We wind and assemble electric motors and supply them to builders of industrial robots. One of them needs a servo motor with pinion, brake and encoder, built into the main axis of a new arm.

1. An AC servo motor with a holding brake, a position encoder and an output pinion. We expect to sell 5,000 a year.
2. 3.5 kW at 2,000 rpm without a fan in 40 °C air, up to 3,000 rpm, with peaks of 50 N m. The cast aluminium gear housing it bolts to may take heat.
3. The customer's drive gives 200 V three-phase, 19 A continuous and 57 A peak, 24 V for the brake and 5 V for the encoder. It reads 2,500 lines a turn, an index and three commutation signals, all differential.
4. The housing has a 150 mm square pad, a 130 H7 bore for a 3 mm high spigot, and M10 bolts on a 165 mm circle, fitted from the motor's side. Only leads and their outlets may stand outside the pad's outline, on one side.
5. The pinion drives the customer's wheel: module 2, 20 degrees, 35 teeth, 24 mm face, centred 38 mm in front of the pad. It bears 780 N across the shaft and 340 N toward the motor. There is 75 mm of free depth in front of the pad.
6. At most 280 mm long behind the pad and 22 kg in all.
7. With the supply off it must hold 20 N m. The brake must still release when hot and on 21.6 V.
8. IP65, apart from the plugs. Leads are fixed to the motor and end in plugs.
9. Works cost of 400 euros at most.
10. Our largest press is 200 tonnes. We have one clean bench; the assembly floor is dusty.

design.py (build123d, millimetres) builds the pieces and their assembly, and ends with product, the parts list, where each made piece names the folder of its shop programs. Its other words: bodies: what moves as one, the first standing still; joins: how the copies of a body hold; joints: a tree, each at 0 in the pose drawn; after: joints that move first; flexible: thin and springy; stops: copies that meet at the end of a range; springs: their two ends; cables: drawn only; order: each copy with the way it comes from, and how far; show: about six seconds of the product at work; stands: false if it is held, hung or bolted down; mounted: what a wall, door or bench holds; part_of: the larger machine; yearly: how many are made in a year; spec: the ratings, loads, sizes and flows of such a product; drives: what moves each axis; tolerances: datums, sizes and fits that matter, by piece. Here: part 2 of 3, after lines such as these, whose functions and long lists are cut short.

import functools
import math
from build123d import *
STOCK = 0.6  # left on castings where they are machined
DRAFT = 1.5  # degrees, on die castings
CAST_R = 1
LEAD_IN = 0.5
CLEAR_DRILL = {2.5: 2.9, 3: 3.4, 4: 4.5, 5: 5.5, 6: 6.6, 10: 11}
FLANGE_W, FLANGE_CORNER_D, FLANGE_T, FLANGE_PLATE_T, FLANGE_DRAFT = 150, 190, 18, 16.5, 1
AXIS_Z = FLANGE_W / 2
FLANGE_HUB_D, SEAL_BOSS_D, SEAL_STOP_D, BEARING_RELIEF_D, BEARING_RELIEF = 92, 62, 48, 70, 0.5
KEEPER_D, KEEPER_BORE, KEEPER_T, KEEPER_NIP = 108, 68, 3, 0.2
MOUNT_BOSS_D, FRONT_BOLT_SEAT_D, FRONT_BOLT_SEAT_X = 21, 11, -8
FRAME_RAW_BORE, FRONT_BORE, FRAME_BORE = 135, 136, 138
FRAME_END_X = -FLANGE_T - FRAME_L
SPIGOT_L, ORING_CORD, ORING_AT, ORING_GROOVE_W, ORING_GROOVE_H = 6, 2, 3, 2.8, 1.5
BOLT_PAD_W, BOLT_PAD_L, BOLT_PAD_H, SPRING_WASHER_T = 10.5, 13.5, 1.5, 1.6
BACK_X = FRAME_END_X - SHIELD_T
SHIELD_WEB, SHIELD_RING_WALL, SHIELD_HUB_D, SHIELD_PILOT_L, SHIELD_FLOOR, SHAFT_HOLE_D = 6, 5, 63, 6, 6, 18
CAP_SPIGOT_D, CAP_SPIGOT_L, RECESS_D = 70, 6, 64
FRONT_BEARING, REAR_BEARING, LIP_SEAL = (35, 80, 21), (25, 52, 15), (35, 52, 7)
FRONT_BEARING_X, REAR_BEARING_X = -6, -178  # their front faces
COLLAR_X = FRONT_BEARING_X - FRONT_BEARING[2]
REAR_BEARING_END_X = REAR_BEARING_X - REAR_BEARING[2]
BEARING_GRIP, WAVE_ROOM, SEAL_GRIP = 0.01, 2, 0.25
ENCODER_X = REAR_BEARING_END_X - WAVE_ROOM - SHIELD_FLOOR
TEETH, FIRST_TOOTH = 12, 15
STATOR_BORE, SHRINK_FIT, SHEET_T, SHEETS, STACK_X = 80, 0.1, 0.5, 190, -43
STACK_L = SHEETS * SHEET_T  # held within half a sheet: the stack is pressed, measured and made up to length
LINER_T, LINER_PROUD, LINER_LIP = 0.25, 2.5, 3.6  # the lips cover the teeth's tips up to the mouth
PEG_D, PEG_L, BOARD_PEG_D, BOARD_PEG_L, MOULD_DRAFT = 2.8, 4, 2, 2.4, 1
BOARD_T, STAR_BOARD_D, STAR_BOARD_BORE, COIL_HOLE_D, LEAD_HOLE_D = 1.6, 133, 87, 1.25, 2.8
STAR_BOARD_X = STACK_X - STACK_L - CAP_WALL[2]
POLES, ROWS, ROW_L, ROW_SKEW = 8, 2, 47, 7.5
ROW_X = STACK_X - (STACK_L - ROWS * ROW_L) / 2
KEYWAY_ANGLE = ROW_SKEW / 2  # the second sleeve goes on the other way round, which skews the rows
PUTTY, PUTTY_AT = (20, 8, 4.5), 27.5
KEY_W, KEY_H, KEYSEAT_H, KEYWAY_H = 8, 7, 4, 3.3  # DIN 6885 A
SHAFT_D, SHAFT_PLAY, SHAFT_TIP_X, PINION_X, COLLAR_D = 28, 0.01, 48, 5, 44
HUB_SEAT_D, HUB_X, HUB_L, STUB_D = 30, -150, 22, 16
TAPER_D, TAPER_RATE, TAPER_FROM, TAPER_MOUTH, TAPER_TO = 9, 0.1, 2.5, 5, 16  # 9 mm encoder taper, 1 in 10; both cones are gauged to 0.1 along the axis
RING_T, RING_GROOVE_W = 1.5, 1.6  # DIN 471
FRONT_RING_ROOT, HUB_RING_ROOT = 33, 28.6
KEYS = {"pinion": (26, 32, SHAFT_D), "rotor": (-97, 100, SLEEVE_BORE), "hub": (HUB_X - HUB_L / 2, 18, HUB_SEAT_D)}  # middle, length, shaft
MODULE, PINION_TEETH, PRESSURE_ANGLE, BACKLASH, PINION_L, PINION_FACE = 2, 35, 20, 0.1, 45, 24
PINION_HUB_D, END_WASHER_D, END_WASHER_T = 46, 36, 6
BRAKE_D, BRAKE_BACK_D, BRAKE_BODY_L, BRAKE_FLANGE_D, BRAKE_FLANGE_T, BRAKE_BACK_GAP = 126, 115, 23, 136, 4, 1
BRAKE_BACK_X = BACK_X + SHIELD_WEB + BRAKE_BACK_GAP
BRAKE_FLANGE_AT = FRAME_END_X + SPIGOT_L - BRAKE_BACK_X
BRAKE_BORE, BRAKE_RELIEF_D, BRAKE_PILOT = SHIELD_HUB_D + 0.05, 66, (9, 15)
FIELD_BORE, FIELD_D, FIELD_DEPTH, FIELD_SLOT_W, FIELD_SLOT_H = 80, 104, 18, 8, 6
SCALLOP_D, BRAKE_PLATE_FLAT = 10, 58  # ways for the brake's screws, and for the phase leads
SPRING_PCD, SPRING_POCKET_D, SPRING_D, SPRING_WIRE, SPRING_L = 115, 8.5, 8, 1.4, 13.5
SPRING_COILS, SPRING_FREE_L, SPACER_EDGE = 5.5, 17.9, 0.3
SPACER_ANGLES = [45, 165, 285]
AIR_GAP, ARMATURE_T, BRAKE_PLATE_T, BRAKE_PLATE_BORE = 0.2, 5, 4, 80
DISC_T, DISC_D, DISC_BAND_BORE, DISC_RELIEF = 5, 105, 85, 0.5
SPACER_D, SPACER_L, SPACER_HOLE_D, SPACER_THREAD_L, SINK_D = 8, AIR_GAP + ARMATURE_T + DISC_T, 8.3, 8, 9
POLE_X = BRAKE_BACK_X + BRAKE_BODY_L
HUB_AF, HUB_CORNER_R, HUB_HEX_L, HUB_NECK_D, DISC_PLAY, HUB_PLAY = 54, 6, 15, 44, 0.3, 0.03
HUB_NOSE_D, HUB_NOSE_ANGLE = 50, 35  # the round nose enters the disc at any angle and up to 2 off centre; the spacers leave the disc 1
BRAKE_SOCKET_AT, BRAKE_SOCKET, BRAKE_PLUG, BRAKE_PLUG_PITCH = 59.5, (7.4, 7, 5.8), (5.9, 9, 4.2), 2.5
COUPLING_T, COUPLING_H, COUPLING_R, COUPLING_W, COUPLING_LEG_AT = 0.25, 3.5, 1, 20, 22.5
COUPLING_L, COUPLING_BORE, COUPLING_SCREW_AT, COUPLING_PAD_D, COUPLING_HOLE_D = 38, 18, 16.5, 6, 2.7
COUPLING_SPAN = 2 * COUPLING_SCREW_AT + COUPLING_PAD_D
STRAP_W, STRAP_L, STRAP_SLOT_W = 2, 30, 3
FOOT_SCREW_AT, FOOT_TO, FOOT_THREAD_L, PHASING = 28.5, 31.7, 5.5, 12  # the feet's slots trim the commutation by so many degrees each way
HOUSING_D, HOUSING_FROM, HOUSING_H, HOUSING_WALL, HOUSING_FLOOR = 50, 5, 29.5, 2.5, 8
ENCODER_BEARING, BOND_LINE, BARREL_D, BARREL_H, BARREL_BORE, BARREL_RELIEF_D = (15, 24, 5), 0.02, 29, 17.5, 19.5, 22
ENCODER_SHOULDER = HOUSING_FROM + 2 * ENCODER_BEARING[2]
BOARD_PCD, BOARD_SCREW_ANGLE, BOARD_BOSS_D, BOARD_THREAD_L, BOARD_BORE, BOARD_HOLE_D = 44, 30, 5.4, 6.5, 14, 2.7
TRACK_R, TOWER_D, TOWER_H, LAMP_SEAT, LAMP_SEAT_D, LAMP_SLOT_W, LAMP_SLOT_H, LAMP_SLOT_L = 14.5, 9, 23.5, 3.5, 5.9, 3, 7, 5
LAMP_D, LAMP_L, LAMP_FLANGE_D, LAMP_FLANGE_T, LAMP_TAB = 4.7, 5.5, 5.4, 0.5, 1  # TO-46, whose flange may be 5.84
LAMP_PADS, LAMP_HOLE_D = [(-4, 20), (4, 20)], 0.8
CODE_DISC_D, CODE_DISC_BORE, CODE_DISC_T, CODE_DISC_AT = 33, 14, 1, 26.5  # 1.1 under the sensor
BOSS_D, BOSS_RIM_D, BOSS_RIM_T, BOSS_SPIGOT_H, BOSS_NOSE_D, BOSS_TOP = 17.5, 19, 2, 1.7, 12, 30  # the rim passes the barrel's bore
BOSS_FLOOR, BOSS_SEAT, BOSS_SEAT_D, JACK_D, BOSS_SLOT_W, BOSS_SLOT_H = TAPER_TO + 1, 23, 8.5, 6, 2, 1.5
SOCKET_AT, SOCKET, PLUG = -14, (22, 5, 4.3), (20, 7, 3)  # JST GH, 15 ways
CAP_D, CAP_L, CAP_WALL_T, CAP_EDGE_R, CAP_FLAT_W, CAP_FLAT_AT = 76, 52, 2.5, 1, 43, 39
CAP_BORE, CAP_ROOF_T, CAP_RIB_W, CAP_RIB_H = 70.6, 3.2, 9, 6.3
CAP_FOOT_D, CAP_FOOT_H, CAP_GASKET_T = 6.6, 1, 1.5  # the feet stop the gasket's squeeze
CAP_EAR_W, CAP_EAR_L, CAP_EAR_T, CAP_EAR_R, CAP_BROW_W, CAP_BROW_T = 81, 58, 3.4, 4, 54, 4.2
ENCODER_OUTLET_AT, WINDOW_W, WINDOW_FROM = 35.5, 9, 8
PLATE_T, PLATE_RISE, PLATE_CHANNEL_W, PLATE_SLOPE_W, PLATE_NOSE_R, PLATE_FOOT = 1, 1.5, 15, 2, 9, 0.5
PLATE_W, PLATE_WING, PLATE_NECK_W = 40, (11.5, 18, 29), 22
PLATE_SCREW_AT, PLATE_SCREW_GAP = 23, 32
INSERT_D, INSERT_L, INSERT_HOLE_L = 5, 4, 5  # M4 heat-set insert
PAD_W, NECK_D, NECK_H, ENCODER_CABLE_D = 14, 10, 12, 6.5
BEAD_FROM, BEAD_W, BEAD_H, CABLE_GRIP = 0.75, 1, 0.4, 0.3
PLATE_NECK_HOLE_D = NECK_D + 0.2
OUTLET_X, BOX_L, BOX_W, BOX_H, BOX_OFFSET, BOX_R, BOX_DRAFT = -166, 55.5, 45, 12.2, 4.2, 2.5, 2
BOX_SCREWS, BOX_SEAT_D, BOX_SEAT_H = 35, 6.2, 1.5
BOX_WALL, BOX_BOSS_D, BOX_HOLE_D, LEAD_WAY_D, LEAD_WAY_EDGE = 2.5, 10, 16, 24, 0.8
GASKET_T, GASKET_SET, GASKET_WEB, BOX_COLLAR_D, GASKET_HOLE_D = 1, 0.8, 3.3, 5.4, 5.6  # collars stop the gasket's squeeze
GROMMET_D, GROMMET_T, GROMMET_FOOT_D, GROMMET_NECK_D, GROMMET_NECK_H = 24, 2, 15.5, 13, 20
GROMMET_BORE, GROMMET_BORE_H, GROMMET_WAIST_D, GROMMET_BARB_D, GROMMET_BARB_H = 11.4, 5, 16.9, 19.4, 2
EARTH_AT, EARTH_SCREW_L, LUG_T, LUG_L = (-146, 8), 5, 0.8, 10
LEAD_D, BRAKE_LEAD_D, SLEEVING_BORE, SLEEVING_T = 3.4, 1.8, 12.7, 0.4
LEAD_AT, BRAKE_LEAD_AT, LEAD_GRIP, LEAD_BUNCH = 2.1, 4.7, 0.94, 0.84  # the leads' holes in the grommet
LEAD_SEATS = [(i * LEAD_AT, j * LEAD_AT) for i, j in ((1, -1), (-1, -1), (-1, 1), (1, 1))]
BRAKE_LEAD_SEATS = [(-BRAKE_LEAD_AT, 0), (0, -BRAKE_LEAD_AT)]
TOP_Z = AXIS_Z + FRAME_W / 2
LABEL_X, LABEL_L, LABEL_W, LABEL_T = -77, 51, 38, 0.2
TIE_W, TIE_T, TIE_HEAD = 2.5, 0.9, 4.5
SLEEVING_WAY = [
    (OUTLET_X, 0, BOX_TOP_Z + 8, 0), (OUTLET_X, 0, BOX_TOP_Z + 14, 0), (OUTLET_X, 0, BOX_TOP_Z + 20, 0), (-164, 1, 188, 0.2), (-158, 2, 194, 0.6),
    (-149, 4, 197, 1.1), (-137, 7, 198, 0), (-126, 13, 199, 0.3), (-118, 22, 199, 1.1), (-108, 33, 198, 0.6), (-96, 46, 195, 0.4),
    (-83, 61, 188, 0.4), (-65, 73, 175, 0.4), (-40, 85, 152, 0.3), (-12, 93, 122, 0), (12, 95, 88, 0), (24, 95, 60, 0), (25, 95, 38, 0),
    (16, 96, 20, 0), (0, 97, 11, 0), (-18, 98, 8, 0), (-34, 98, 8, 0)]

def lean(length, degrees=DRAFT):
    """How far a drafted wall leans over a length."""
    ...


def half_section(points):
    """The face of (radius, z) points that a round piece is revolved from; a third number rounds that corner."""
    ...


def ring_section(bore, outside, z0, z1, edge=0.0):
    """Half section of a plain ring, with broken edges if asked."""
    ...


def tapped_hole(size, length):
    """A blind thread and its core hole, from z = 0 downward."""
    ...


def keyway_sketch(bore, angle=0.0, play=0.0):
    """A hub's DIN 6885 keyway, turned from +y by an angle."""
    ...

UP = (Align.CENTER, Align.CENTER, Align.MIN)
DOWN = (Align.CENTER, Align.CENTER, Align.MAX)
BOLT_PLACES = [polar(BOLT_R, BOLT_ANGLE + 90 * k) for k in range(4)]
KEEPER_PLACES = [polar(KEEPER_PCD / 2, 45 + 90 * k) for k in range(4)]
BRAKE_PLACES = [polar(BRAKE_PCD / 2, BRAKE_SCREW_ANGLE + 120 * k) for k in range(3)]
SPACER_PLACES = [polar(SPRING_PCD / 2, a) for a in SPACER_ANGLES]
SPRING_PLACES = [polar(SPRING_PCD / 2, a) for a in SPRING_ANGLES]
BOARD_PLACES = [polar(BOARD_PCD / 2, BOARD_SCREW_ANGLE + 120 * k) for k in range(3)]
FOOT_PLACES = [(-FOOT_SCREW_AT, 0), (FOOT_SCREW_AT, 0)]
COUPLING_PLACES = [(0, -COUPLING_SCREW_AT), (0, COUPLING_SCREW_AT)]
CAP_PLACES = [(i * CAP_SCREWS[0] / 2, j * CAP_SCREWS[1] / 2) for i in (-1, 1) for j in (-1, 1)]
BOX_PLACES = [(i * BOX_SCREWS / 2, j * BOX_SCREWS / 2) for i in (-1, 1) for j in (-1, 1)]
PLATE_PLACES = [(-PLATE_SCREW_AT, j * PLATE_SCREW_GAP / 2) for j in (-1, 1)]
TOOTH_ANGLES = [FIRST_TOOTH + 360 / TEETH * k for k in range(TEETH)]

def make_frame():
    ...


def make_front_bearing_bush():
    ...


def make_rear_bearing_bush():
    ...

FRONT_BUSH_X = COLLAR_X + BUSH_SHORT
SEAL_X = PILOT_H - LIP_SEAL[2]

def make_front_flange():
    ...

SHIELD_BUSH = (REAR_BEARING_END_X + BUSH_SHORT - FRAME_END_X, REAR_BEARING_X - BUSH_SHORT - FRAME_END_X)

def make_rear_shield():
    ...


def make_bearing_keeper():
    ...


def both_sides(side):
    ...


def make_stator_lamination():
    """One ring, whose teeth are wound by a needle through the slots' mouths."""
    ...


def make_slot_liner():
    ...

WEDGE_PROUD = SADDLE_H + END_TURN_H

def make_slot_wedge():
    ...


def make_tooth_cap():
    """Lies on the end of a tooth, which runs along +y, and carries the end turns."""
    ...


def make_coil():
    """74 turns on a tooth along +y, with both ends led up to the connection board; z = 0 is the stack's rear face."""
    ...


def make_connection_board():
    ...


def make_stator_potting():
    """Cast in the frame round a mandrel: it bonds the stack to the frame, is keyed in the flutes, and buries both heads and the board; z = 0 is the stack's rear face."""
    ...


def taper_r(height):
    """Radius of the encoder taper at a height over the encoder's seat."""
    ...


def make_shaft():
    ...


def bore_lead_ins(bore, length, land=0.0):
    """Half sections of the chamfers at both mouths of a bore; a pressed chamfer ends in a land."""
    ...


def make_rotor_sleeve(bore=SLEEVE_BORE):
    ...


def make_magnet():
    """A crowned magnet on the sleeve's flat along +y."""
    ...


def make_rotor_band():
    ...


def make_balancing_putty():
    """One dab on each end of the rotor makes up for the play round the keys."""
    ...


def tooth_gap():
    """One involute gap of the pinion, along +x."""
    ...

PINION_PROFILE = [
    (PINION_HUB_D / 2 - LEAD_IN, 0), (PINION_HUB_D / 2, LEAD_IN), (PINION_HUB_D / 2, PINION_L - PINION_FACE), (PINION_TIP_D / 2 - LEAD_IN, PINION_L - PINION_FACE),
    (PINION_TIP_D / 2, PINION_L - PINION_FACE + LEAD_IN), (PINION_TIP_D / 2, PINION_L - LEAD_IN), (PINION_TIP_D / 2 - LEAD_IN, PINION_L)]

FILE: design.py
def make_pinion():
    gap = tooth_gap()
    with BuildPart() as pinion:
        revolve(half_section([(SHAFT_D / 2, 0), *PINION_PROFILE, (SHAFT_D / 2, PINION_L)]), Axis.Z)
        for mouth in bore_lead_ins(SHAFT_D, PINION_L):
            revolve(mouth, Axis.Z, mode=Mode.SUBTRACT)
        with BuildSketch():
            with PolarLocations(0, PINION_TEETH, 180 / PINION_TEETH):
                add(gap)
            add(keyway_sketch(SHAFT_D, -90))
        extrude(amount=PINION_L, dir=(0, 0, 1), mode=Mode.SUBTRACT)
    return pinion.part


def make_end_washer():
    with BuildPart() as washer:
        revolve(ring_section(CLEAR_DRILL[10], END_WASHER_D, 0, END_WASHER_T), Axis.Z)
    return washer.part


# ---------------------------------------------------------------- brake

BRAKE_BACK_PROFILE = [
    (BRAKE_BACK_D / 2 - LEAD_IN, 0), (BRAKE_BACK_D / 2, LEAD_IN), (BRAKE_BACK_D / 2, BRAKE_FLANGE_AT),
    (BRAKE_FLANGE_D / 2, BRAKE_FLANGE_AT), (BRAKE_FLANGE_D / 2, BRAKE_FLANGE_AT + BRAKE_FLANGE_T)]
BRAKE_FRONT_PROFILE = [
    (BRAKE_D / 2 - LEAD_IN, BRAKE_BODY_L), (BRAKE_D / 2, BRAKE_BODY_L - LEAD_IN), (BRAKE_D / 2, BRAKE_FLANGE_AT + BRAKE_FLANGE_T), (BRAKE_FLANGE_D / 2, BRAKE_FLANGE_AT + BRAKE_FLANGE_T)]
BRAKE_BORE_PROFILE = [
    (BRAKE_RELIEF_D / 2 + LEAD_IN, 0), (BRAKE_RELIEF_D / 2, LEAD_IN), (BRAKE_RELIEF_D / 2, BRAKE_PILOT[0]), (BRAKE_BORE / 2 + LEAD_IN, BRAKE_PILOT[0]),
    (BRAKE_BORE / 2, BRAKE_PILOT[0] + LEAD_IN), (BRAKE_BORE / 2, BRAKE_PILOT[1])]
BRAKE_MOUTH_PROFILE = [(BRAKE_BORE / 2 + 2 * LEAD_IN, BRAKE_BODY_L), (BRAKE_BORE / 2 + LEAD_IN, BRAKE_BODY_L - LEAD_IN), (BRAKE_BORE / 2 + LEAD_IN, BRAKE_PILOT[1])]


def make_brake_body():
    with BuildPart() as body:
        revolve(half_section([*BRAKE_BACK_PROFILE, *BRAKE_FRONT_PROFILE[-2::-1], *BRAKE_MOUTH_PROFILE, *BRAKE_BORE_PROFILE[::-1]]), Axis.Z)
        revolve(ring_section(FIELD_BORE, FIELD_D, BRAKE_BODY_L - FIELD_DEPTH, BRAKE_BODY_L), Axis.Z, mode=Mode.SUBTRACT)
        with Locations(*BRAKE_PLACES):
            Hole(CLEAR_DRILL[5] / 2)
        with Locations((0, 0, BRAKE_BODY_L)):
            with Locations(*SPRING_PLACES):
                Cylinder(SPRING_POCKET_D / 2, SPRING_L - AIR_GAP, align=DOWN, mode=Mode.SUBTRACT)
            with Locations(*SPACER_PLACES):
                add(tapped_hole(4, SPACER_THREAD_L), mode=Mode.SUBTRACT)
            with Locations(*BRAKE_PLACES):
                Cylinder(SCALLOP_D / 2, BRAKE_BODY_L - BRAKE_FLANGE_AT - BRAKE_FLANGE_T, align=DOWN, mode=Mode.SUBTRACT)
            with Locations((0, (FIELD_BORE + FIELD_D) / 4)):  # the seat of the coil's socket
                Box(FIELD_SLOT_W, BRAKE_D / 4, FIELD_SLOT_H, align=(Align.CENTER, Align.MIN, Align.MAX), mode=Mode.SUBTRACT)
    return body.part


def make_brake_coil():
    with BuildPart() as coil:
        revolve(ring_section(FIELD_BORE + 0.4, FIELD_D - 0.4, 0, FIELD_DEPTH - 1, 0.5), Axis.Z)
    return coil.part


def make_brake_armature(thickness=ARMATURE_T):
    with BuildPart() as armature:
        revolve(ring_section(SHIELD_HUB_D, BRAKE_D, 0, thickness), Axis.Z)
        with BuildSketch():  # notches that slide on the spacers
            with PolarLocations(SPRING_PCD / 2 + SPACER_D / 2, len(SPACER_ANGLES), SPACER_ANGLES[0]):
                SlotCenterToCenter(SPACER_D, SPACER_HOLE_D)
            with Locations(*BRAKE_PLACES):
                Circle(SCALLOP_D / 2)
        extrude(amount=thickness, mode=Mode.SUBTRACT)
    return armature.part


def make_brake_plate():
    with BuildPart() as plate:
        revolve(ring_section(BRAKE_PLATE_BORE, BRAKE_D, 0, BRAKE_PLATE_T), Axis.Z)
        with Locations(*BRAKE_PLACES):
            Hole(SCALLOP_D / 2)
        split(bisect_by=Plane((0, BRAKE_PLATE_FLAT, 0), z_dir=(0, 1, 0)), keep=Keep.BOTTOM)
        with Locations(*[(x, y, BRAKE_PLATE_T) for x, y in SPACER_PLACES]):
            CounterSinkHole(CLEAR_DRILL[4] / 2, SINK_D / 2, counter_sink_angle=90)
    return plate.part


def make_brake_spacer():
    with BuildPart() as spacer:
        revolve(ring_section(CLEAR_DRILL[4], SPACER_D, 0, SPACER_L), Axis.Z)
        chamfer(spacer.edges().filter_by(GeomType.CIRCLE).group_by(SortBy.RADIUS)[-1], SPACER_EDGE)
    return spacer.part


def make_brake_spring():
    with BuildPart() as spring:
        revolve(ring_section(SPRING_D - 2 * SPRING_WIRE, SPRING_D, 0, SPRING_L), Axis.Z)
    return spring.part


def hub_hexagon(play=0.0):
    with BuildSketch() as hexagon:
        RegularPolygon((HUB_AF + play) / 2, 6, major_radius=False, rotation=30)
        fillet(hexagon.vertices(), HUB_CORNER_R)
    return hexagon.sketch


def make_friction_disc(thickness=DISC_T):
    """Both faces are relieved inside the band that rubs."""
    band = DISC_BAND_BORE / 2
    with BuildPart() as disc:
        with BuildSketch():
            Circle(DISC_D / 2)
        extrude(amount=thickness, taper=MOULD_DRAFT)
        for face, floor in ((0, DISC_RELIEF), (thickness, DISC_T - DISC_RELIEF)):
            revolve(half_section([(0, floor), (band - DISC_RELIEF, floor), (band - DISC_RELIEF + abs(face - floor), face), (0, face)]), Axis.Z, mode=Mode.SUBTRACT)
        extrude(hub_hexagon(DISC_PLAY), thickness, taper=-MOULD_DRAFT / 2, mode=Mode.SUBTRACT)
    return disc.part


def make_brake_hub(bore=HUB_SEAT_D):
    with BuildPart() as hub:
        extrude(hub_hexagon(), HUB_HEX_L)
        Cone(HUB_NOSE_D / 2, HUB_NOSE_D / 2 + lean(HUB_HEX_L, HUB_NOSE_ANGLE), HUB_HEX_L, align=UP, mode=Mode.INTERSECT)
        Cylinder(HUB_NECK_D / 2, HUB_L, align=UP)
        with BuildSketch():
            Circle(bore / 2)
            add(keyway_sketch(HUB_SEAT_D))
        extrude(amount=HUB_L, mode=Mode.SUBTRACT)
        revolve(bore_lead_ins(HUB_SEAT_D, HUB_L, 0.1)[1], Axis.Z, mode=Mode.SUBTRACT)
    return hub.part


# ---------------------------------------------------------------- encoder

def coupling_outline():
    """The coupling from above: a plate, two straps whose eyes take the housing's screws, and two arms whose feet have the phasing slots."""
    with BuildSketch() as outline:
        Rectangle(2 * FOOT_TO, COUPLING_W)
        Circle(FOOT_TO, mode=Mode.INTERSECT)
        RectangleRounded(COUPLING_L, 2 * COUPLING_SCREW_AT + STRAP_W, 2 * COUPLING_R)
        fillet([v for v in outline.vertices() if abs(abs(v.Y) - COUPLING_W / 2) < 0.01], 2 * COUPLING_R)
        with GridLocations(0, 2 * COUPLING_SCREW_AT - STRAP_W - STRAP_SLOT_W, 1, 2):
            SlotOverall(STRAP_L, STRAP_SLOT_W, mode=Mode.SUBTRACT)
        with Locations(*COUPLING_PLACES):
            Circle(COUPLING_PAD_D / 2)
        fillet([v for v in outline.vertices() if abs(v.X) < COUPLING_PAD_D / 2], COUPLING_R)
        Circle(COUPLING_BORE / 2, mode=Mode.SUBTRACT)
        with Locations(*COUPLING_PLACES):
            Circle(COUPLING_HOLE_D / 2, mode=Mode.SUBTRACT)
        for turn in (0, 180):
            SlotArc(Edge.make_circle(FOOT_SCREW_AT, start_angle=turn - PHASING, end_angle=turn + PHASING), CLEAR_DRILL[3], mode=Mode.SUBTRACT)
    return outline.sketch


def make_encoder_coupling():
    """A leaf spring that holds the encoder against turning, and lets it follow the shaft's end: 0.8 along it, and 0.07 across, one way by its legs and the other by its straps."""
    leg, under = COUPLING_LEG_AT, COUPLING_H - COUPLING_T
    lower = [(FOOT_TO + 1, 0), (leg, 0), (leg, under)]
    upper = [(FOOT_TO + 1, COUPLING_T), (leg + COUPLING_T, COUPLING_T), (leg + COUPLING_T, COUPLING_H)]
    with BuildPart() as coupling:
        with BuildSketch(Plane.XZ) as section:
            Polygon(*both_sides(upper), *both_sides(lower)[::-1], align=None)
            for corners, radius in (([lower[2], upper[1]], COUPLING_R), ([lower[1], upper[2]], COUPLING_R + COUPLING_T)):
                fillet([section.vertices().sort_by_distance((*p, 0))[0] for p in both_sides(corners)], radius)
        extrude(amount=COUPLING_SPAN, both=True)
        extrude(coupling_outline(), COUPLING_H, (0, 0, 1), mode=Mode.INTERSECT)
    return coupling.part


BARREL_SEAT_R = (ENCODER_BEARING[1] + BOND_LINE) / 2
BARREL_PROFILE = [
    (BARREL_SEAT_R + LEAD_IN, HOUSING_FROM), (BARREL_SEAT_R, HOUSING_FROM + LEAD_IN), (BARREL_SEAT_R, ENCODER_SHOULDER), (BARREL_RELIEF_D / 2, ENCODER_SHOULDER),
    (BARREL_RELIEF_D / 2, ENCODER_SHOULDER + BEARING_RELIEF), (BARREL_BORE / 2, ENCODER_SHOULDER + BEARING_RELIEF), (BARREL_BORE / 2, BARREL_H)]


@functools.cache
def housing_casting():
    """The encoder housing as it leaves the die, with its stock."""
    top, outer, inner = HOUSING_H + STOCK, HOUSING_D / 2, HOUSING_D / 2 - HOUSING_WALL
    slope, seat, hole, barrel = lean(HOUSING_H - HOUSING_FROM, 2), BARREL_SEAT_R - STOCK / 2, BARREL_BORE / 2 - STOCK / 2, BARREL_D / 2
    with BuildPart() as casting:
        revolve(half_section([
            (seat, HOUSING_FROM), (outer - slope / 2, HOUSING_FROM, CAST_R), (outer, top), (inner, top), (inner - slope, HOUSING_FLOOR, CAST_R),
            (barrel + slope / 2, HOUSING_FLOOR, CAST_R), (barrel, BARREL_H), (hole, BARREL_H), (hole - slope / 4, ENCODER_SHOULDER - STOCK / 2),
            (seat - slope / 2, ENCODER_SHOULDER - STOCK / 2, STOCK)]), Axis.Z)
        with BuildPart():  # bosses for the board's screws and the coupling's, and the lamp's tower
            for places, d, high in ((BOARD_PLACES, BOARD_BOSS_D, top), (COUPLING_PLACES[:1], COUPLING_PAD_D, ENCODER_SHOULDER), ([(0, TRACK_R)], TOWER_D, TOWER_H)):
                with Locations(*[(x, y, HOUSING_FLOOR) for x, y in places]):
                    Cone(d / 2 + lean(high - HOUSING_FLOOR), d / 2, high - HOUSING_FLOOR, align=UP)
            revolve(half_section([(barrel - 1, HOUSING_FLOOR), (inner + 1, HOUSING_FLOOR), (inner + 2, top), (BARREL_BORE / 2, top), (BARREL_BORE / 2, BARREL_H), (barrel - 1, BARREL_H)]), Axis.Z, mode=Mode.INTERSECT)
        with Locations(*[(x, y, HOUSING_FROM) for x, y in COUPLING_PLACES]):  # the coupling touches only these two pads
            Cone(COUPLING_PAD_D / 2, COUPLING_PAD_D / 2 + slope / 2, HOUSING_FROM - COUPLING_H + STOCK, align=DOWN)
    return casting.part


def make_encoder_housing():
    with BuildPart() as housing:
        add(housing_casting())
        split(bisect_by=Plane.XY.offset(HOUSING_H), keep=Keep.BOTTOM)
        split(bisect_by=Plane.XY.offset(COUPLING_H), keep=Keep.TOP)
        revolve(half_section([(0, HOUSING_FROM), *BARREL_PROFILE, (0, BARREL_H)]), Axis.Z, mode=Mode.SUBTRACT)
        with Locations(*[(x, y, HOUSING_H) for x, y in BOARD_PLACES], *[Pos(x, y, COUPLING_H) * Rot(180, 0, 0) for x, y in COUPLING_PLACES]):
            add(tapped_hole(2.5, BOARD_THREAD_L), mode=Mode.SUBTRACT)
        with BuildSketch(Plane.XY.offset(TOWER_H)):
            with Locations((0, TRACK_R)):
                Circle(LAMP_SEAT_D / 2)
        extrude(amount=-LAMP_SEAT, mode=Mode.SUBTRACT)
        with BuildSketch(Plane.XY.offset(TOWER_H)):  # the lamp's tab lies here, and its wires leave
            with Locations((0, TRACK_R + LAMP_SLOT_L / 2)):
                SlotCenterToCenter(LAMP_SLOT_L, LAMP_SLOT_W, rotation=90)
        extrude(amount=-LAMP_SLOT_H, mode=Mode.SUBTRACT)
    return housing.part


BOSS_JOURNAL_R, BOSS_SPIGOT_R, BOSS_SPIGOT_TOP = (ENCODER_BEARING[0] - BOND_LINE) / 2, (CODE_DISC_BORE - 0.05) / 2, CODE_DISC_AT + BOSS_SPIGOT_H
BOSS_BODY_PROFILE = [
    (BOSS_JOURNAL_R - LEAD_IN, TAPER_MOUTH), (BOSS_JOURNAL_R, TAPER_MOUTH + LEAD_IN), (BOSS_JOURNAL_R, ENCODER_SHOULDER), (BOSS_D / 2, ENCODER_SHOULDER),
    (BOSS_D / 2, CODE_DISC_AT - BOSS_RIM_T), (BOSS_RIM_D / 2, CODE_DISC_AT - BOSS_RIM_T), (BOSS_RIM_D / 2, CODE_DISC_AT)]
BOSS_TOP_PROFILE = [
    (BOSS_NOSE_D / 2, BOSS_TOP), (BOSS_NOSE_D / 2, BOSS_SPIGOT_TOP), (BOSS_SPIGOT_R - LEAD_IN, BOSS_SPIGOT_TOP), (BOSS_SPIGOT_R, BOSS_SPIGOT_TOP - LEAD_IN),
    (BOSS_SPIGOT_R, CODE_DISC_AT), (BOSS_RIM_D / 2, CODE_DISC_AT)]
BOSS_TAPER_PROFILE = [
    (taper_r(TAPER_MOUTH) + LEAD_IN, TAPER_MOUTH), (taper_r(TAPER_MOUTH + LEAD_IN), TAPER_MOUTH + LEAD_IN), (taper_r(BOSS_FLOOR), BOSS_FLOOR), (JACK_D / 2, BOSS_FLOOR)]


def make_encoder_hub():
    """Its screw passes through an M6 thread, which jacks it off the taper; a hollow key in the nose's slot turns it for phasing."""
    with BuildPart() as hub:
        revolve(half_section([
            *BOSS_BODY_PROFILE, *BOSS_TOP_PROFILE[-2::-1], (BOSS_SEAT_D / 2, BOSS_TOP), (BOSS_SEAT_D / 2, BOSS_SEAT), (JACK_D / 2, BOSS_SEAT),
            *BOSS_TAPER_PROFILE[::-1]]), Axis.Z)
        with Locations((0, 0, BOSS_TOP)):
            Box(BOSS_RIM_D, BOSS_SLOT_W, BOSS_SLOT_H, align=DOWN, mode=Mode.SUBTRACT)
    return hub.part


def make_code_disc():
    with BuildPart() as disc:
        revolve(ring_section(CODE_DISC_BORE, CODE_DISC_D, 0, CODE_DISC_T), Axis.Z)
    return disc.part


def make_encoder_lamp():
    with BuildPart() as lamp:
        Cylinder(LAMP_D / 2, LAMP_L, align=UP)
        fillet(lamp.edges().sort_by(Axis.Z)[-1], 1.5)
        with BuildSketch():
            Circle(LAMP_FLANGE_D / 2)
            Rectangle(LAMP_TAB, LAMP_FLANGE_D / 2 + LAMP_TAB, align=(Align.CENTER, Align.MIN))
        extrude(amount=LAMP_FLANGE_T)
    return lamp.part


def make_encoder_board():
    with BuildPart() as board:
        with BuildSketch():
            Circle(HOUSING_D / 2)
            Circle(BOARD_BORE / 2, mode=Mode.SUBTRACT)
            with Locations(*BOARD_PLACES):
                Circle(BOARD_HOLE_D / 2, mode=Mode.SUBTRACT)
            with Locations(*LAMP_PADS):
                Circle(LAMP_HOLE_D / 2, mode=Mode.SUBTRACT)
        extrude(amount=BOARD_T)
    return board.part


def make_socket(size, plug):
    """Its mouth looks along +y; a window in its roof takes the plug's latch."""
    with BuildPart() as socket:
        Box(*size, align=UP)
        with Locations((0, size[1] / 2, size[2] / 2)):
            Box(plug[0] + 0.1, 2 * (size[1] - 1), plug[2] + 0.1, mode=Mode.SUBTRACT)
        with Locations((0, 0, size[2])):
            Box(0.3 * plug[0] + 0.2, 2.1, 2, mode=Mode.SUBTRACT)
    return socket.part


def make_plug(socket, size):
    """Drawn as it sits in its socket, with its latch."""
    roof = (socket[2] + size[2]) / 2
    with BuildPart() as plug:
        with Locations((0, 1 - socket[1] / 2, socket[2] / 2)):
            Box(*size, align=(Align.CENTER, Align.MIN, Align.CENTER))
        with BuildSketch(Plane.YZ):
            Polygon((-1, roof), (1, roof), (1, roof + 0.5), align=None)
        extrude(amount=0.15 * size[0], both=True)
    return plug.part


def make_board_plug():
    """With the boot that gathers the cores."""
    nose = 1 - SOCKET[1] / 2
    with BuildPart() as plug:
        add(make_plug(SOCKET, PLUG))
        with BuildSketch(Plane((0, nose + PLUG[1], SOCKET[2] / 2), (1, 0, 0), (0, 1, 0))):
            RectangleRounded(PLUG[0] - 1, PLUG[2] - 0.4, 1)
        with BuildSketch(Plane((0, nose + 2 * PLUG[1], ENCODER_CABLE_D / 2 + 1), (1, 0, 0), (0, 1, 0))):
            RectangleRounded(ENCODER_CABLE_D + 2, ENCODER_CABLE_D + 1, 3)
        loft()
    return plug.part


# ---------------------------------------------------------------- cap and outlets

CAP_TOP = Plane((0, CAP_FLAT_AT, 0), (0, 0, -1), (0, 1, 0))  # the cap's flat, with x toward the frame


def cap_window(margin=0.0):
    """The cap's window, through which the inner plug passes"""
    with BuildSketch() as window:
        with Locations((-(WINDOW_FROM + WINDOW_W / 2 + ENCODER_OUTLET_AT) / 2, 0)):
            SlotCenterToCenter(ENCODER_OUTLET_AT - WINDOW_FROM - WINDOW_W / 2, WINDOW_W + 2 * margin)
    return window.sketch


def cap_outline(d, flat_w, flat_at):
    """A round with a flat-topped boss."""
    with BuildSketch() as outline:
        Circle(d / 2)
        Rectangle(flat_w, flat_at, align=(Align.CENTER, Align.MIN))
        fillet(outline.vertices().group_by(Axis.Y)[-2], 4)
    return outline.sketch


@functools.cache
def cap_room():
    """The room in the cap, less two ribs that take the outlet plate's inserts"""
    high, roof = CAP_L - CAP_WALL_T, CAP_FLAT_AT - CAP_ROOF_T
    with BuildPart() as room:
        with BuildSketch() as plan:
            add(cap_outline(CAP_BORE, CAP_FLAT_W - 2 * CAP_WALL_T, roof))
            fillet(plan.vertices().group_by(Axis.Y)[-1], 2 * CAP_EDGE_R)
        extrude(amount=high, taper=MOULD_DRAFT)
        fillet(room.edges().group_by(Axis.Z)[-1], CAP_EDGE_R)
        with BuildSketch(Plane.XY.offset(CAP_L).reverse()):
            with GridLocations(PLATE_SCREW_GAP, 0, 2, 1), Locations((0, CAP_RIB_H - CAP_FLAT_AT)):
                RectangleRounded(CAP_RIB_W, 2 * CAP_RIB_H, CAP_EDGE_R, align=(Align.CENTER, Align.MAX))
        extrude(amount=CAP_L - PLATE_SCREW_AT + CAP_RIB_W / 2, taper=MOULD_DRAFT / 2, mode=Mode.SUBTRACT)
    return room.part


def make_encoder_cap():
    with BuildPart() as cap:
        extrude(cap_outline(CAP_D, CAP_FLAT_W, CAP_FLAT_AT + 2), CAP_L, taper=MOULD_DRAFT)
        with BuildSketch():  # ears for the four screws
            RectangleRounded(CAP_EAR_W, CAP_EAR_L, CAP_EAR_R)
        extrude(amount=CAP_EAR_T, taper=MOULD_DRAFT)
        with BuildSketch():  # the brow along the foot of the flat
            Rectangle(CAP_BROW_W, CAP_FLAT_AT + 2, align=(Align.CENTER, Align.MIN))
        extrude(amount=CAP_BROW_T, taper=MOULD_DRAFT)
        split(bisect_by=CAP_TOP, keep=Keep.BOTTOM)
        fillet([e for e in cap.faces().sort_by(Axis.Z)[-1].edges() if e.center().Y < CAP_FLAT_AT - 0.1], CAP_EDGE_R)
        add(cap_room(), mode=Mode.SUBTRACT)
        extrude(CAP_TOP * cap_window(), -2 * CAP_WALL_T, taper=MOULD_DRAFT, mode=Mode.SUBTRACT)
        with Locations(CAP_TOP):
            with Locations(*PLATE_PLACES):
                Cylinder(INSERT_D / 2, INSERT_HOLE_L, align=DOWN, mode=Mode.SUBTRACT)
        with Locations(*[(x, y, -CAP_FOOT_H) for x, y in CAP_PLACES]):
            Cone(CAP_FOOT_D / 2, CAP_FOOT_D / 2 + lean(CAP_FOOT_H, 5), CAP_FOOT_H, align=UP)
            Cone(CLEAR_DRILL[3] / 2, CLEAR_DRILL[3] / 2 + lean(CAP_EAR_T, MOULD_DRAFT), CAP_FOOT_H + CAP_EAR_T, align=UP, mode=Mode.SUBTRACT)
    return cap.part


def cap_gasket_outline():
    """The cap's wall and brow; the four screws stay outside it."""
    with BuildSketch() as outline:
        Circle(CAP_D / 2)
        Rectangle(CAP_BROW_W, CAP_FLAT_AT, align=(Align.CENTER, Align.MIN))
    return outline.sketch


def make_cap_gasket():
    with BuildPart() as gasket:
        with BuildSketch():
            add(cap_gasket_outline())
            Circle(CAP_SPIGOT_D / 2, mode=Mode.SUBTRACT)
        extrude(amount=CAP_GASKET_T)
    return gasket.part


def plate_outline():
    """The encoder outlet plate from above: a round nose, two wings and a tail up to the rear shield."""
    neck, wing = PLATE_NECK_W / 2, PLATE_W / 2
    side = [(-PLATE_FOOT, neck - 1), (-PLATE_WING[0], neck), (-PLATE_WING[1], wing), (-PLATE_WING[2], wing)]
    with BuildSketch() as outline:
        with BuildLine():
            nose = CenterArc((-ENCODER_OUTLET_AT, 0), PLATE_NOSE_R, 135, 90)
            Polyline(nose @ 1, *[(x, -y) for x, y in side[::-1]], *side, nose @ 0)
        make_face()
        fillet([v for v in outline.vertices() if v.X > -ENCODER_OUTLET_AT], 1)
    return outline.sketch


def plate_form(low, high):
    """The plate's hat section between two heights over its underside, drawn along x."""
    a, b, far = PLATE_CHANNEL_W / 2, PLATE_CHANNEL_W / 2 + PLATE_SLOPE_W, PLATE_W
    shift = math.tan(math.atan2(PLATE_RISE, PLATE_SLOPE_W) / 2)

    def line(h):
        lift = min(max(h, 0), PLATE_T)
        half = [(far, h), (b + lift * shift, h), (a + lift * shift, h + PLATE_RISE)]
        return half + [(-y, z) for y, z in half[::-1]]

    with BuildPart() as form:
        with BuildSketch(Plane.YZ) as section:
            Polygon(*line(high), *line(low)[::-1], align=None)
            for h in (low, high):
                if 0 <= h <= PLATE_T:
                    for k, radius in ((1, 2 - h), (2, 2 - PLATE_T + h), (3, 2 - PLATE_T + h), (4, 2 - h)):
                        fillet(section.vertices().sort_by_distance((*line(h)[k], 0))[0], radius)
        extrude(amount=CAP_L + 10, both=True)
    return form.part


def make_encoder_outlet_plate():
    with BuildPart() as plate:
        extrude(plate_outline(), 2 * PLATE_RISE, (0, 0, 1))
        add(plate_form(0, PLATE_T), mode=Mode.INTERSECT)
        with Locations(*PLATE_PLACES):
            Hole(CLEAR_DRILL[4] / 2)
        with Locations((-ENCODER_OUTLET_AT, 0)):
            Hole(PLATE_NECK_HOLE_D / 2)
    return plate.part


def make_encoder_grommet():
    """A pad that seals the cap's window under the plate, in one piece with the cable's neck."""
    with BuildPart() as grommet:
        with BuildSketch():
            with Locations((-ENCODER_OUTLET_AT, 0)):
                Circle(PAD_W / 2 + 0.5)
            with Locations((-1, 0)):
                Rectangle(ENCODER_OUTLET_AT - 1, PAD_W, align=(Align.MAX, Align.CENTER))
        extrude(amount=PLATE_RISE)
        with BuildSketch():  # the bead that seals round the window
            add(cap_window(BEAD_FROM + BEAD_W))
            add(cap_window(BEAD_FROM), mode=Mode.SUBTRACT)
        extrude(amount=-BEAD_H)
        with BuildSketch():  # a tongue finds the window
            add(cap_window(-0.2))
        extrude(amount=-1)
        with Locations((-ENCODER_OUTLET_AT, 0)):
            Cylinder(NECK_D / 2, NECK_H, align=UP)
            Hole((ENCODER_CABLE_D - CABLE_GRIP) / 2)
    return grommet.part


def box_outline(inset=0.0):
    with BuildSketch() as outline:
        with Locations((BOX_OFFSET, 0)):
            RectangleRounded(BOX_L - 2 * inset, BOX_W - 2 * inset, BOX_R)
    return outline.sketch


@functools.cache
def box_casting():
    """The power outlet box as it leaves the die; its origin lies under the grommet."""
    room = BOX_H - BOX_WALL
    with BuildPart() as casting:
        extrude(box_outline(), BOX_H, taper=BOX_DRAFT)
        chamfer(casting.edges().group_by(Axis.Z)[-1], 0.4)
        with BuildPart(mode=Mode.SUBTRACT) as inside:
            extrude(box_outline(BOX_WALL), room, taper=2 * DRAFT)
            fillet(inside.edges().group_by(Axis.Z)[-1], CAST_R)
            with Locations(*BOX_PLACES):
                Cone(BOX_BOSS_D / 2 - lean(room, DRAFT), BOX_BOSS_D / 2, room, align=UP, mode=Mode.SUBTRACT)
        with Locations(*BOX_PLACES):
            Cone(BOX_COLLAR_D / 2 - lean(GASKET_SET, 5), BOX_COLLAR_D / 2, GASKET_SET, align=DOWN)
            with Locations((0, 0, BOX_H)):
                Cone(BOX_SEAT_D / 2, BOX_SEAT_D / 2 + lean(BOX_SEAT_H, 8), BOX_SEAT_H, align=DOWN, mode=Mode.SUBTRACT)
        with Locations((0, 0, room)):
            Cone(BOX_HOLE_D / 2, BOX_HOLE_D / 2 + lean(BOX_WALL, 5), BOX_WALL, align=UP, mode=Mode.SUBTRACT)
    return casting.part


def make_outlet_box():
    with BuildPart() as box:
        add(box_casting())
        with Locations(*BOX_PLACES):
            Hole(CLEAR_DRILL[3] / 2)
    return box.part


def gasket_window():
    inner = BOX_SCREWS - CLEAR_DRILL[3] - 2 * GASKET_WEB
    with BuildSketch() as window:
        with Locations((BOX_OFFSET, 0)):
            Rectangle(BOX_L - 2 * GASKET_WEB, inner)
        Rectangle(inner, BOX_W - 2 * GASKET_WEB)
        fillet(window.vertices(), 2)
    return window.sketch


def make_outlet_gasket():
    with BuildPart() as gasket:
        with BuildSketch():
            add(box_outline())
            add(gasket_window(), mode=Mode.SUBTRACT)
            with Locations(*BOX_PLACES):
                Circle(GASKET_HOLE_D / 2, mode=Mode.SUBTRACT)
        extrude(amount=GASKET_T)
    return gasket.part

def make_power_grommet():
    """z = 0 is the top of the box, whose wall sits in the groove; each lead is gripped and sealed in a hole of its own."""
    bore, rim, waist, foot, neck = GROMMET_BORE / 2, GROMMET_D / 2, GROMMET_WAIST_D / 2, GROMMET_FOOT_D / 2, GROMMET_NECK_D / 2
    barb, tip = GROMMET_BARB_D / 2, -BOX_WALL - GROMMET_BARB_H
    with BuildPart() as grommet:
        revolve(half_section([
            (bore + 1, tip), (BOX_HOLE_D / 2, tip), (barb, -BOX_WALL - 0.5), (barb, -BOX_WALL), (waist, -BOX_WALL), (waist, 0), (rim, 0), (rim, GROMMET_T - 0.5),
            (rim - 0.5, GROMMET_T), (foot + 0.5, GROMMET_T), (foot, GROMMET_T + 1), (foot - 0.5, 3 * GROMMET_T), (neck, 3 * GROMMET_T),
            (neck, GROMMET_NECK_H), (0, GROMMET_NECK_H), (0, GROMMET_BORE_H), (bore, GROMMET_BORE_H), (bore, -BOX_WALL)]), Axis.Z)
        for seats, d in ((LEAD_SEATS, LEAD_D), (BRAKE_LEAD_SEATS, BRAKE_LEAD_D)):
            with Locations(*seats):
                Cylinder(LEAD_GRIP * d / 2, GROMMET_NECK_H, align=UP, mode=Mode.SUBTRACT)
    return grommet.part


@functools.cache
def sleeving_planes():
    """Planes across the power sleeve along its way, carried on without twist, and the flattening at each."""
    points = [Vector(p[:3]) for p in SLEEVING_WAY]
    planes, across = [], Vector(1, 0, 0)
    for k, point in enumerate(points):
        before, after = (point - points[k - 1]).normalized() if k else Vector(), (points[k + 1] - point).normalized() if k + 1 < len(points) else Vector()
        along = Vector(0, 0, 1) if k < 3 else (before + after).normalized()
        across = (across - along * across.dot(along)).normalized()
        planes.append((Plane(point, across, along), SLEEVING_WAY[k][3]))
    return planes


def make_power_sleeve():
    with BuildPart() as sleeve:
        for wall, mode in ((SLEEVING_T, Mode.ADD), (0, Mode.SUBTRACT)):
            r = SLEEVING_BORE / 2 + wall
            loft([plane * Face(Wire(Edge.make_ellipse(r - flat, r + flat + 0.01))) for plane, flat in sleeving_planes()], mode=mode)
    return sleeve.part


def make_rating_label():
    with BuildPart() as label:
        with BuildSketch():
            RectangleRounded(LABEL_L, LABEL_W, 1)
        extrude(amount=LABEL_T)
    return label.part


# ---------------------------------------------------------------- standard parts

def make_cap_screw(d, length):  # ISO 4762
    head, key = {5: (8.5, 4), 6: (10, 5), 10: (16, 8)}[d]
    with BuildPart() as screw:
        revolve(half_section([(0, -length), (0.4 * d, -length), (d / 2, 0.1 * d - length), (d / 2, 0), (head / 2, 0), (head / 2, 0.9 * d), (head / 2 - 0.1 * d, d), (0, d)]), Axis.Z)
        with BuildSketch(Plane.XY.offset(d)):
            RegularPolygon(key / 2, 6, major_radius=False)
        extrude(amount=-0.55 * d, mode=Mode.SUBTRACT)
    return screw.part


def make_pan_screw(d, length, jis=False):  # ISO 7045, or JIS B 1111 with its smaller head
    head, high = ({4: (7, 2.6)} if jis else {2.5: (5, 2.1), 3: (5.6, 2.4), 4: (8, 3.1)})[d]
    with BuildPart() as screw:
        revolve(half_section([(0, -length), (0.38 * d, -length), (d / 2, 0.12 * d - length), (d / 2, 0), (head / 2, 0), (head / 2, high), (0, high)]), Axis.Z)
        fillet(screw.edges().sort_by(Axis.Z)[-1], 0.55 * high)
        for turn in (0, 90):
            with BuildSketch(Plane.XZ.rotated((0, 0, turn))):
                Polygon((-0.1 * head, 0.35 * high), (0.1 * head, 0.35 * high), (0.3 * head, high), (-0.3 * head, high), align=None)
            extrude(amount=0.07 * head, both=True, mode=Mode.SUBTRACT)
    return screw.part


def make_countersunk_screw(d, length):  # ISO 10642
    head = 2.24 * d
    with BuildPart() as screw:
        revolve(half_section([(0, -length), (0.4 * d, -length), (d / 2, 0.1 * d - length), (d / 2, (d - head) / 2), (head / 2, 0), (0, 0)]), Axis.Z)
        with BuildSketch():
            RegularPolygon(0.31 * d, 6, major_radius=False)
        extrude(amount=-0.44 * d, mode=Mode.SUBTRACT)
    return screw.part


def make_ring(bore, outside, width, edge=0.0):
    with BuildPart() as ring:
        revolve(ring_section(bore, outside, 0, width, edge), Axis.Z)
    return ring.part


def make_insert():
    with BuildPart() as insert:
        revolve(ring_section(4, INSERT_D, -INSERT_L, 0), Axis.Z)
    return insert.part


def make_bearing_rings(bore, outside, width, parting):
    """Inner ring, and outer ring with balls and seals."""
    return make_ring(bore, parting, width, 0.3), make_ring(parting + 0.6, outside, width, 0.3)


def make_spring_washer():  # DIN 7980, pressed flat
    with BuildPart() as washer:
        revolve(ring_section(6.1, 9.9, 0, SPRING_WASHER_T, 0.2), Axis.Z)
        Box(10, 0.6, 10, align=(Align.MIN, Align.CENTER, Align.CENTER), mode=Mode.SUBTRACT)
    return washer.part


def make_snap_ring(root):  # DIN 471
    with BuildPart() as ring:
        with BuildSketch():
            with Locations((0, 0.7)):
                Circle(root / 2 + 3.2)
            with Locations((-3.3, -root / 2 - 2), (3.3, -root / 2 - 2)):
                Circle(2.6)
                Circle(1, mode=Mode.SUBTRACT)
            Circle(root / 2, mode=Mode.SUBTRACT)
            Rectangle(1.6, root, align=(Align.CENTER, Align.MAX), mode=Mode.SUBTRACT)
        extrude(amount=RING_T)
    return ring.part


def make_wave_washer():
    """Four waves, drawn 0.2 into the bearing and the shield: it presses on both."""
    thick, outside, width, waves = 0.5, REAR_BEARING[1] / 2 - 0.5, 4, 4
    rise = lambda k: -0.2 + (WAVE_ROOM + 0.4 - thick) * (k % 4 in (1, 2))
    angles = [360 / waves * (k // 4 + (0.05, 0.45, 0.55, 0.95)[k % 4]) for k in range(4 * waves + 1)]
    faces = [Rot(0, 0, a) * ring_section(2 * (outside - width), 2 * outside, rise(k), rise(k) + thick) for k, a in enumerate(angles)]
    with BuildPart() as washer:
        for a, b in zip(faces, faces[1:]):
            loft([a, b], ruled=True)
    return washer.part


def make_lip_seal():  # DIN 3760 A; lip and jacket are drawn into what they press on
    lip, outside, width = LIP_SEAL[0] / 2, (LIP_SEAL[1] + SEAL_GRIP) / 2, LIP_SEAL[2]
    with BuildPart() as seal:
        revolve(half_section([
            (lip + 1, 0), (outside - 0.4, 0), (outside, 0.4), (outside, width), (outside - 2, width), (outside - 2, 2), (lip + 2.5, 2), (lip + 2.5, width - 1),
            (lip + 0.8, width - 1), (lip - 0.2, width - 2.5), (lip + 1, 2)]), Axis.Z)
    return seal.part


def make_o_ring(bore, cord):
    with BuildPart() as ring:
        Torus((bore + cord) / 2, cord / 2)
    return ring.part


def make_key(length):  # DIN 6885 A
    with BuildPart() as key:
        with BuildSketch():
            SlotOverall(length, KEY_W)
        extrude(amount=KEY_H)
        chamfer(key.edges().group_by(Axis.Z)[-1], 0.3)
    return key.part


def make_earth_lug():
    with BuildPart() as lug:
        with BuildSketch():
            Circle(4)
            Rectangle(LUG_L, 4, align=(Align.MAX, Align.CENTER))
            Circle(4.3 / 2, mode=Mode.SUBTRACT)
        extrude(amount=LUG_T)
        with BuildSketch(Plane((-LUG_L, 0, 2.7), (0, 1, 0), (1, 0, 0))):
            Circle(2.4)
            Circle(LEAD_D / 2, mode=Mode.SUBTRACT)
        extrude(amount=5.5)
    return lug.part


def make_cable_tie(d):
    """Drawn tight round a diameter, with its head toward +x."""
    with BuildPart() as tie:
        revolve(ring_section(d - 0.2, d + 2 * TIE_T, -TIE_W / 2, TIE_W / 2), Axis.Z)
        with Locations((d / 2 + 0.2, 0, 0)):
            Box(TIE_HEAD - 0.5, TIE_HEAD, TIE_HEAD, align=(Align.MIN, Align.CENTER, Align.CENTER))
        fillet(tie.edges().group_by(Axis.X)[-1], 0.8)
    return tie.part


def make_lead_plug(size, columns, rows, pitch):
    """A keyed plug that lies on the floor; its leads enter at x = 0 and its contacts look toward -x."""
    length, width, high = size
    with BuildPart() as plug:
        Box(length / 2, width, high, align=(Align.MAX, Align.CENTER, Align.MIN))
        with BuildSketch(Plane((-length / 2, 0, high / 2), (0, 1, 0), (-1, 0, 0))):
            with GridLocations(pitch, pitch, columns, rows):
                RectangleRounded(0.85 * pitch, 0.85 * pitch, 0.2 * pitch)
                Circle(0.25 * pitch, mode=Mode.SUBTRACT)
        extrude(amount=length / 2)
        with BuildSketch(Plane.XZ):  # the latch, which also keys it
            Polygon((-2, high), (-2, high + 2.5), (-0.8 * length, high + 2.5), (-0.8 * length, high + 0.5), (-0.7 * length, high + 1.3), (-6, high + 1.3), (-6, high), align=None)
        extrude(amount=2.5, both=True)
    return plug.part


# ---------------------------------------------------------------- places

def ahead(x, u=0.0, v=0.0, turn=0.0):
    """A place on the shaft's axis, with z toward the pinion and y up."""
    return Plane((x, 0, AXIS_Z), (0, 1, 0), (1, 0, 0)).location * Pos(u, v) * Rot(0, 0, turn)


def astern(x, u=0.0, v=0.0, turn=0.0):
    """A place on the shaft's axis, with z toward the cap and y up."""
    return ahead(x) * Rot(0, 180, 0) * Pos(u, v) * Rot(0, 0, turn)


def key_place(name):
    middle, _, d = KEYS[name]
    return Pos(middle, 0, AXIS_Z + d / 2 - KEYSEAT_H)


CAP_X = BACK_X - CAP_FOOT_H
CAP_FLAT = Pos(CAP_X, 0, AXIS_Z + CAP_FLAT_AT)
BOARD_TOP_X = ENCODER_X - HOUSING_H - BOARD_T
BOLT_SEAT_X = BACK_X - BOLT_PAD_H - SPRING_WASHER_T
DISC_X = POLE_X + AIR_GAP + ARMATURE_T
ROW_PLACES = [way(ROW_X - ROW_L, turn=-KEYWAY_ANGLE) for way in (ahead, astern)]
MAGNET_PLACES = [row * Rot(0, 0, 360 / POLES * k) for row in ROW_PLACES for k in range(POLES)]
BRAKE_SOCKET_X = POLE_X - FIELD_SLOT_H
ENCODER_BEARING_PLACES = [astern(ENCODER_X - HOUSING_FROM - k * ENCODER_BEARING[2]) for k in (1, 0)]

if __name__ == "__main__":
    lamination, wedge = make_stator_lamination(), make_slot_wedge()
    liner, tooth_cap, coil, insert = make_slot_liner(), make_tooth_cap(), make_coil(), make_insert()
    sleeve, magnet, putty, spacer, spring = make_rotor_sleeve(), make_magnet(), make_balancing_putty(), make_brake_spacer(), make_brake_spring()
    front_inner, front_outer = make_bearing_rings(*FRONT_BEARING, 48)
    rear_inner, rear_outer = make_bearing_rings(*REAR_BEARING, 33.6)
    encoder_inner, encoder_outer = make_bearing_rings(*ENCODER_BEARING, 17.9)
    frame_bolt, spring_washer, keeper_screw = make_cap_screw(6, 25), make_spring_washer(), make_countersunk_screw(4, 10)
    brake_screw, plate_screw = make_cap_screw(5, 16), make_countersunk_screw(4, 20)
    cap_screw, box_screw, foot_screw = make_pan_screw(3, 10), make_pan_screw(3, 16), make_pan_screw(3, 5)
    board_screw, outlet_screw = make_pan_screw(2.5, 6), make_pan_screw(4, 5, jis=True)
    assembly = Compound(children=[
        ahead(-FLANGE_T) * make_frame(),  # Frame-1
        ahead(0) * make_front_flange(),  # Front flange-1
        ahead(FRONT_BUSH_X) * make_front_bearing_bush(),  # Front bearing bush-1
        ahead(FRAME_END_X) * make_rear_shield(),  # Rear shield-1
        ahead(FRAME_END_X + SHIELD_BUSH[0]) * make_rear_bearing_bush(),  # Rear bearing bush-1
        ahead(-FLANGE_T - ORING_AT) * make_o_ring(FRONT_BORE - 2 * ORING_GROOVE_H, ORING_CORD),  # Flange O-ring-1
        ahead(FRAME_END_X + ORING_AT) * make_o_ring(FRAME_BORE - 2 * ORING_GROOVE_H, ORING_CORD),  # Shield O-ring-1
        *[ahead(FRONT_BOLT_SEAT_X, *p) * frame_bolt for p in BOLT_PLACES],  # Flange bolt, thread lock
        *[ahead(BOLT_SEAT_X, *p) * Rot(180, 0, 0) * frame_bolt for p in BOLT_PLACES],  # Shield bolt, thread lock
        *[ahead(BOLT_SEAT_X, *p) * spring_washer for p in BOLT_PLACES],  # Spring washer
        *[ahead(STACK_X - (k + 1) * SHEET_T) * lamination for k in range(SHEETS)],  # Stator lamination
        *[astern(STACK_X + LINER_PROUD, turn=a - FIRST_TOOTH) * liner for a in TOOTH_ANGLES],  # Slot liner
        *[ahead(STACK_X, turn=90 - a) * tooth_cap for a in TOOTH_ANGLES],  # Tooth cap
        *[astern(STACK_X - STACK_L, turn=a - 90) * tooth_cap for a in TOOTH_ANGLES],  # Tooth cap
        *[astern(STACK_X - STACK_L, turn=a - 90) * coil for a in TOOTH_ANGLES],  # Stator coil
        *[astern(STACK_X + WEDGE_PROUD, turn=a - FIRST_TOOTH) * wedge for a in TOOTH_ANGLES],  # Slot wedge
        astern(STAR_BOARD_X) * make_connection_board(),  # Connection board-1
        astern(STACK_X - STACK_L) * make_stator_potting(),  # Stator potting-1
        ahead(0) * make_shaft(),  # Shaft-1
        key_place("rotor") * make_key(KEYS["rotor"][1]),  # Rotor key-1
        *[row * sleeve for row in ROW_PLACES],  # Rotor sleeve
        *[place * magnet for place in MAGNET_PLACES],  # Rotor magnet
        astern(ROW_X) * make_rotor_band(),  # Rotor band-1
        *[way(ROW_X - ROW_L) * Pos(0, PUTTY_AT, ROW_L) * putty for way in (ahead, astern)],  # Balancing putty
        ahead(COLLAR_X) * front_inner,  # Front bearing inner ring-1
        ahead(COLLAR_X) * front_outer,  # Front bearing outer ring-1
        ahead(FRONT_BEARING_X) * make_snap_ring(FRONT_RING_ROOT),  # Bearing snap ring-1
        astern(COLLAR_X) * make_bearing_keeper(),  # Bearing keeper-1
        *[astern(COLLAR_X - KEEPER_T, *p) * keeper_screw for p in KEEPER_PLACES],  # Keeper screw, thread lock
        ahead(SEAL_X) * make_lip_seal(),  # Lip seal-1
        astern(REAR_BEARING_X) * rear_inner,  # Rear bearing inner ring-1
        astern(REAR_BEARING_X) * rear_outer,  # Rear bearing outer ring-1
        astern(REAR_BEARING_END_X) * make_wave_washer(),  # Wave washer-1
        key_place("pinion") * make_key(KEYS["pinion"][1]),  # Pinion key-1
        ahead(PINION_X, turn=90) * make_pinion(),  # Pinion-1
        ahead(PINION_X + PINION_L) * make_end_washer(),  # End washer-1
        ahead(PINION_X + PINION_L + END_WASHER_T) * make_cap_screw(10, 25),  # End bolt, thread lock-1
        key_place("hub") * make_key(KEYS["hub"][1]),  # Hub key-1
        ahead(HUB_X - HUB_L) * make_brake_hub(),  # Brake hub-1
        astern(HUB_X - HUB_L) * make_snap_ring(HUB_RING_ROOT),  # Hub snap ring-1
        ahead(BRAKE_BACK_X) * make_brake_body(),  # Brake body-1
        ahead(POLE_X - FIELD_DEPTH) * make_brake_coil(),  # Brake coil-1
        ahead(BRAKE_SOCKET_X, 0, BRAKE_SOCKET_AT) * make_socket(BRAKE_SOCKET, BRAKE_PLUG),  # Brake socket-1
        ahead(BRAKE_SOCKET_X, 0, BRAKE_SOCKET_AT) * make_plug(BRAKE_SOCKET, BRAKE_PLUG),  # Brake plug-1
        *[ahead(POLE_X + AIR_GAP - SPRING_L, *p) * spring for p in SPRING_PLACES],  # Brake spring
        *[ahead(POLE_X, *p) * spacer for p in SPACER_PLACES],  # Brake spacer
        ahead(POLE_X + AIR_GAP) * make_brake_armature(),  # Brake armature-1
        ahead(DISC_X) * make_friction_disc(),  # Friction disc-1
        ahead(DISC_X + DISC_T) * make_brake_plate(),  # Brake plate-1
        *[ahead(DISC_X + DISC_T + BRAKE_PLATE_T, *p) * plate_screw for p in SPACER_PLACES],  # Brake plate screw, thread lock
        *[ahead(BRAKE_BACK_X + BRAKE_FLANGE_AT + BRAKE_FLANGE_T, *p) * brake_screw for p in BRAKE_PLACES],  # Brake screw, thread lock
        astern(ENCODER_X) * make_encoder_housing(),  # Encoder housing-1
        *[place * encoder_inner for place in ENCODER_BEARING_PLACES],  # Encoder bearing inner ring
        *[place * encoder_outer for place in ENCODER_BEARING_PLACES],  # Encoder bearing outer ring
        astern(ENCODER_X) * make_encoder_coupling(),  # Encoder coupling-1
        *[ahead(ENCODER_X - COUPLING_H + COUPLING_T, *p) * board_screw for p in COUPLING_PLACES],  # Coupling screw, thread lock
        *[astern(ENCODER_X - COUPLING_T, *p) * foot_screw for p in FOOT_PLACES],  # Phasing screw, thread lock
        astern(ENCODER_X - TOWER_H + LAMP_SEAT, 0, TRACK_R) * make_encoder_lamp(),  # Encoder lamp-1
        astern(ENCODER_X) * make_encoder_hub(),  # Encoder hub-1
        astern(ENCODER_X - CODE_DISC_AT) * make_code_disc(),  # Encoder code disc-1
        astern(ENCODER_X - BOSS_SEAT) * make_pan_screw(4, 16),  # Hub screw, thread lock-1
        astern(ENCODER_X - HOUSING_H) * make_encoder_board(),  # Encoder board-1
        *[astern(BOARD_TOP_X, *p) * board_screw for p in BOARD_PLACES],  # Board screw
        astern(BOARD_TOP_X, 0, SOCKET_AT) * make_socket(SOCKET, PLUG),  # Board socket-1
        astern(BOARD_TOP_X, 0, SOCKET_AT) * make_board_plug(),  # Board plug-1
        astern(BACK_X) * make_cap_gasket(),  # Cap gasket-1
        astern(CAP_X) * make_encoder_cap(),  # Encoder cap-1
        *[CAP_FLAT * Pos(*p) * insert for p in PLATE_PLACES],  # Cap insert
        *[astern(CAP_X - CAP_EAR_T, *p) * cap_screw for p in CAP_PLACES],  # Cap screw, thread lock
        CAP_FLAT * make_encoder_grommet(),  # Encoder grommet-1
        CAP_FLAT * make_encoder_outlet_plate(),  # Encoder outlet plate-1
        *[CAP_FLAT * Pos(*p, PLATE_T) * outlet_screw for p in PLATE_PLACES],  # Outlet plate screw
        CAP_FLAT * Pos(-ENCODER_OUTLET_AT, 0, NECK_H - 3) * Rot(0, 0, -95) * make_cable_tie(NECK_D),  # Encoder cable tie-1
        Pos(*EARTH_AT, TOP_Z) * make_earth_lug(),  # Earth lug-1
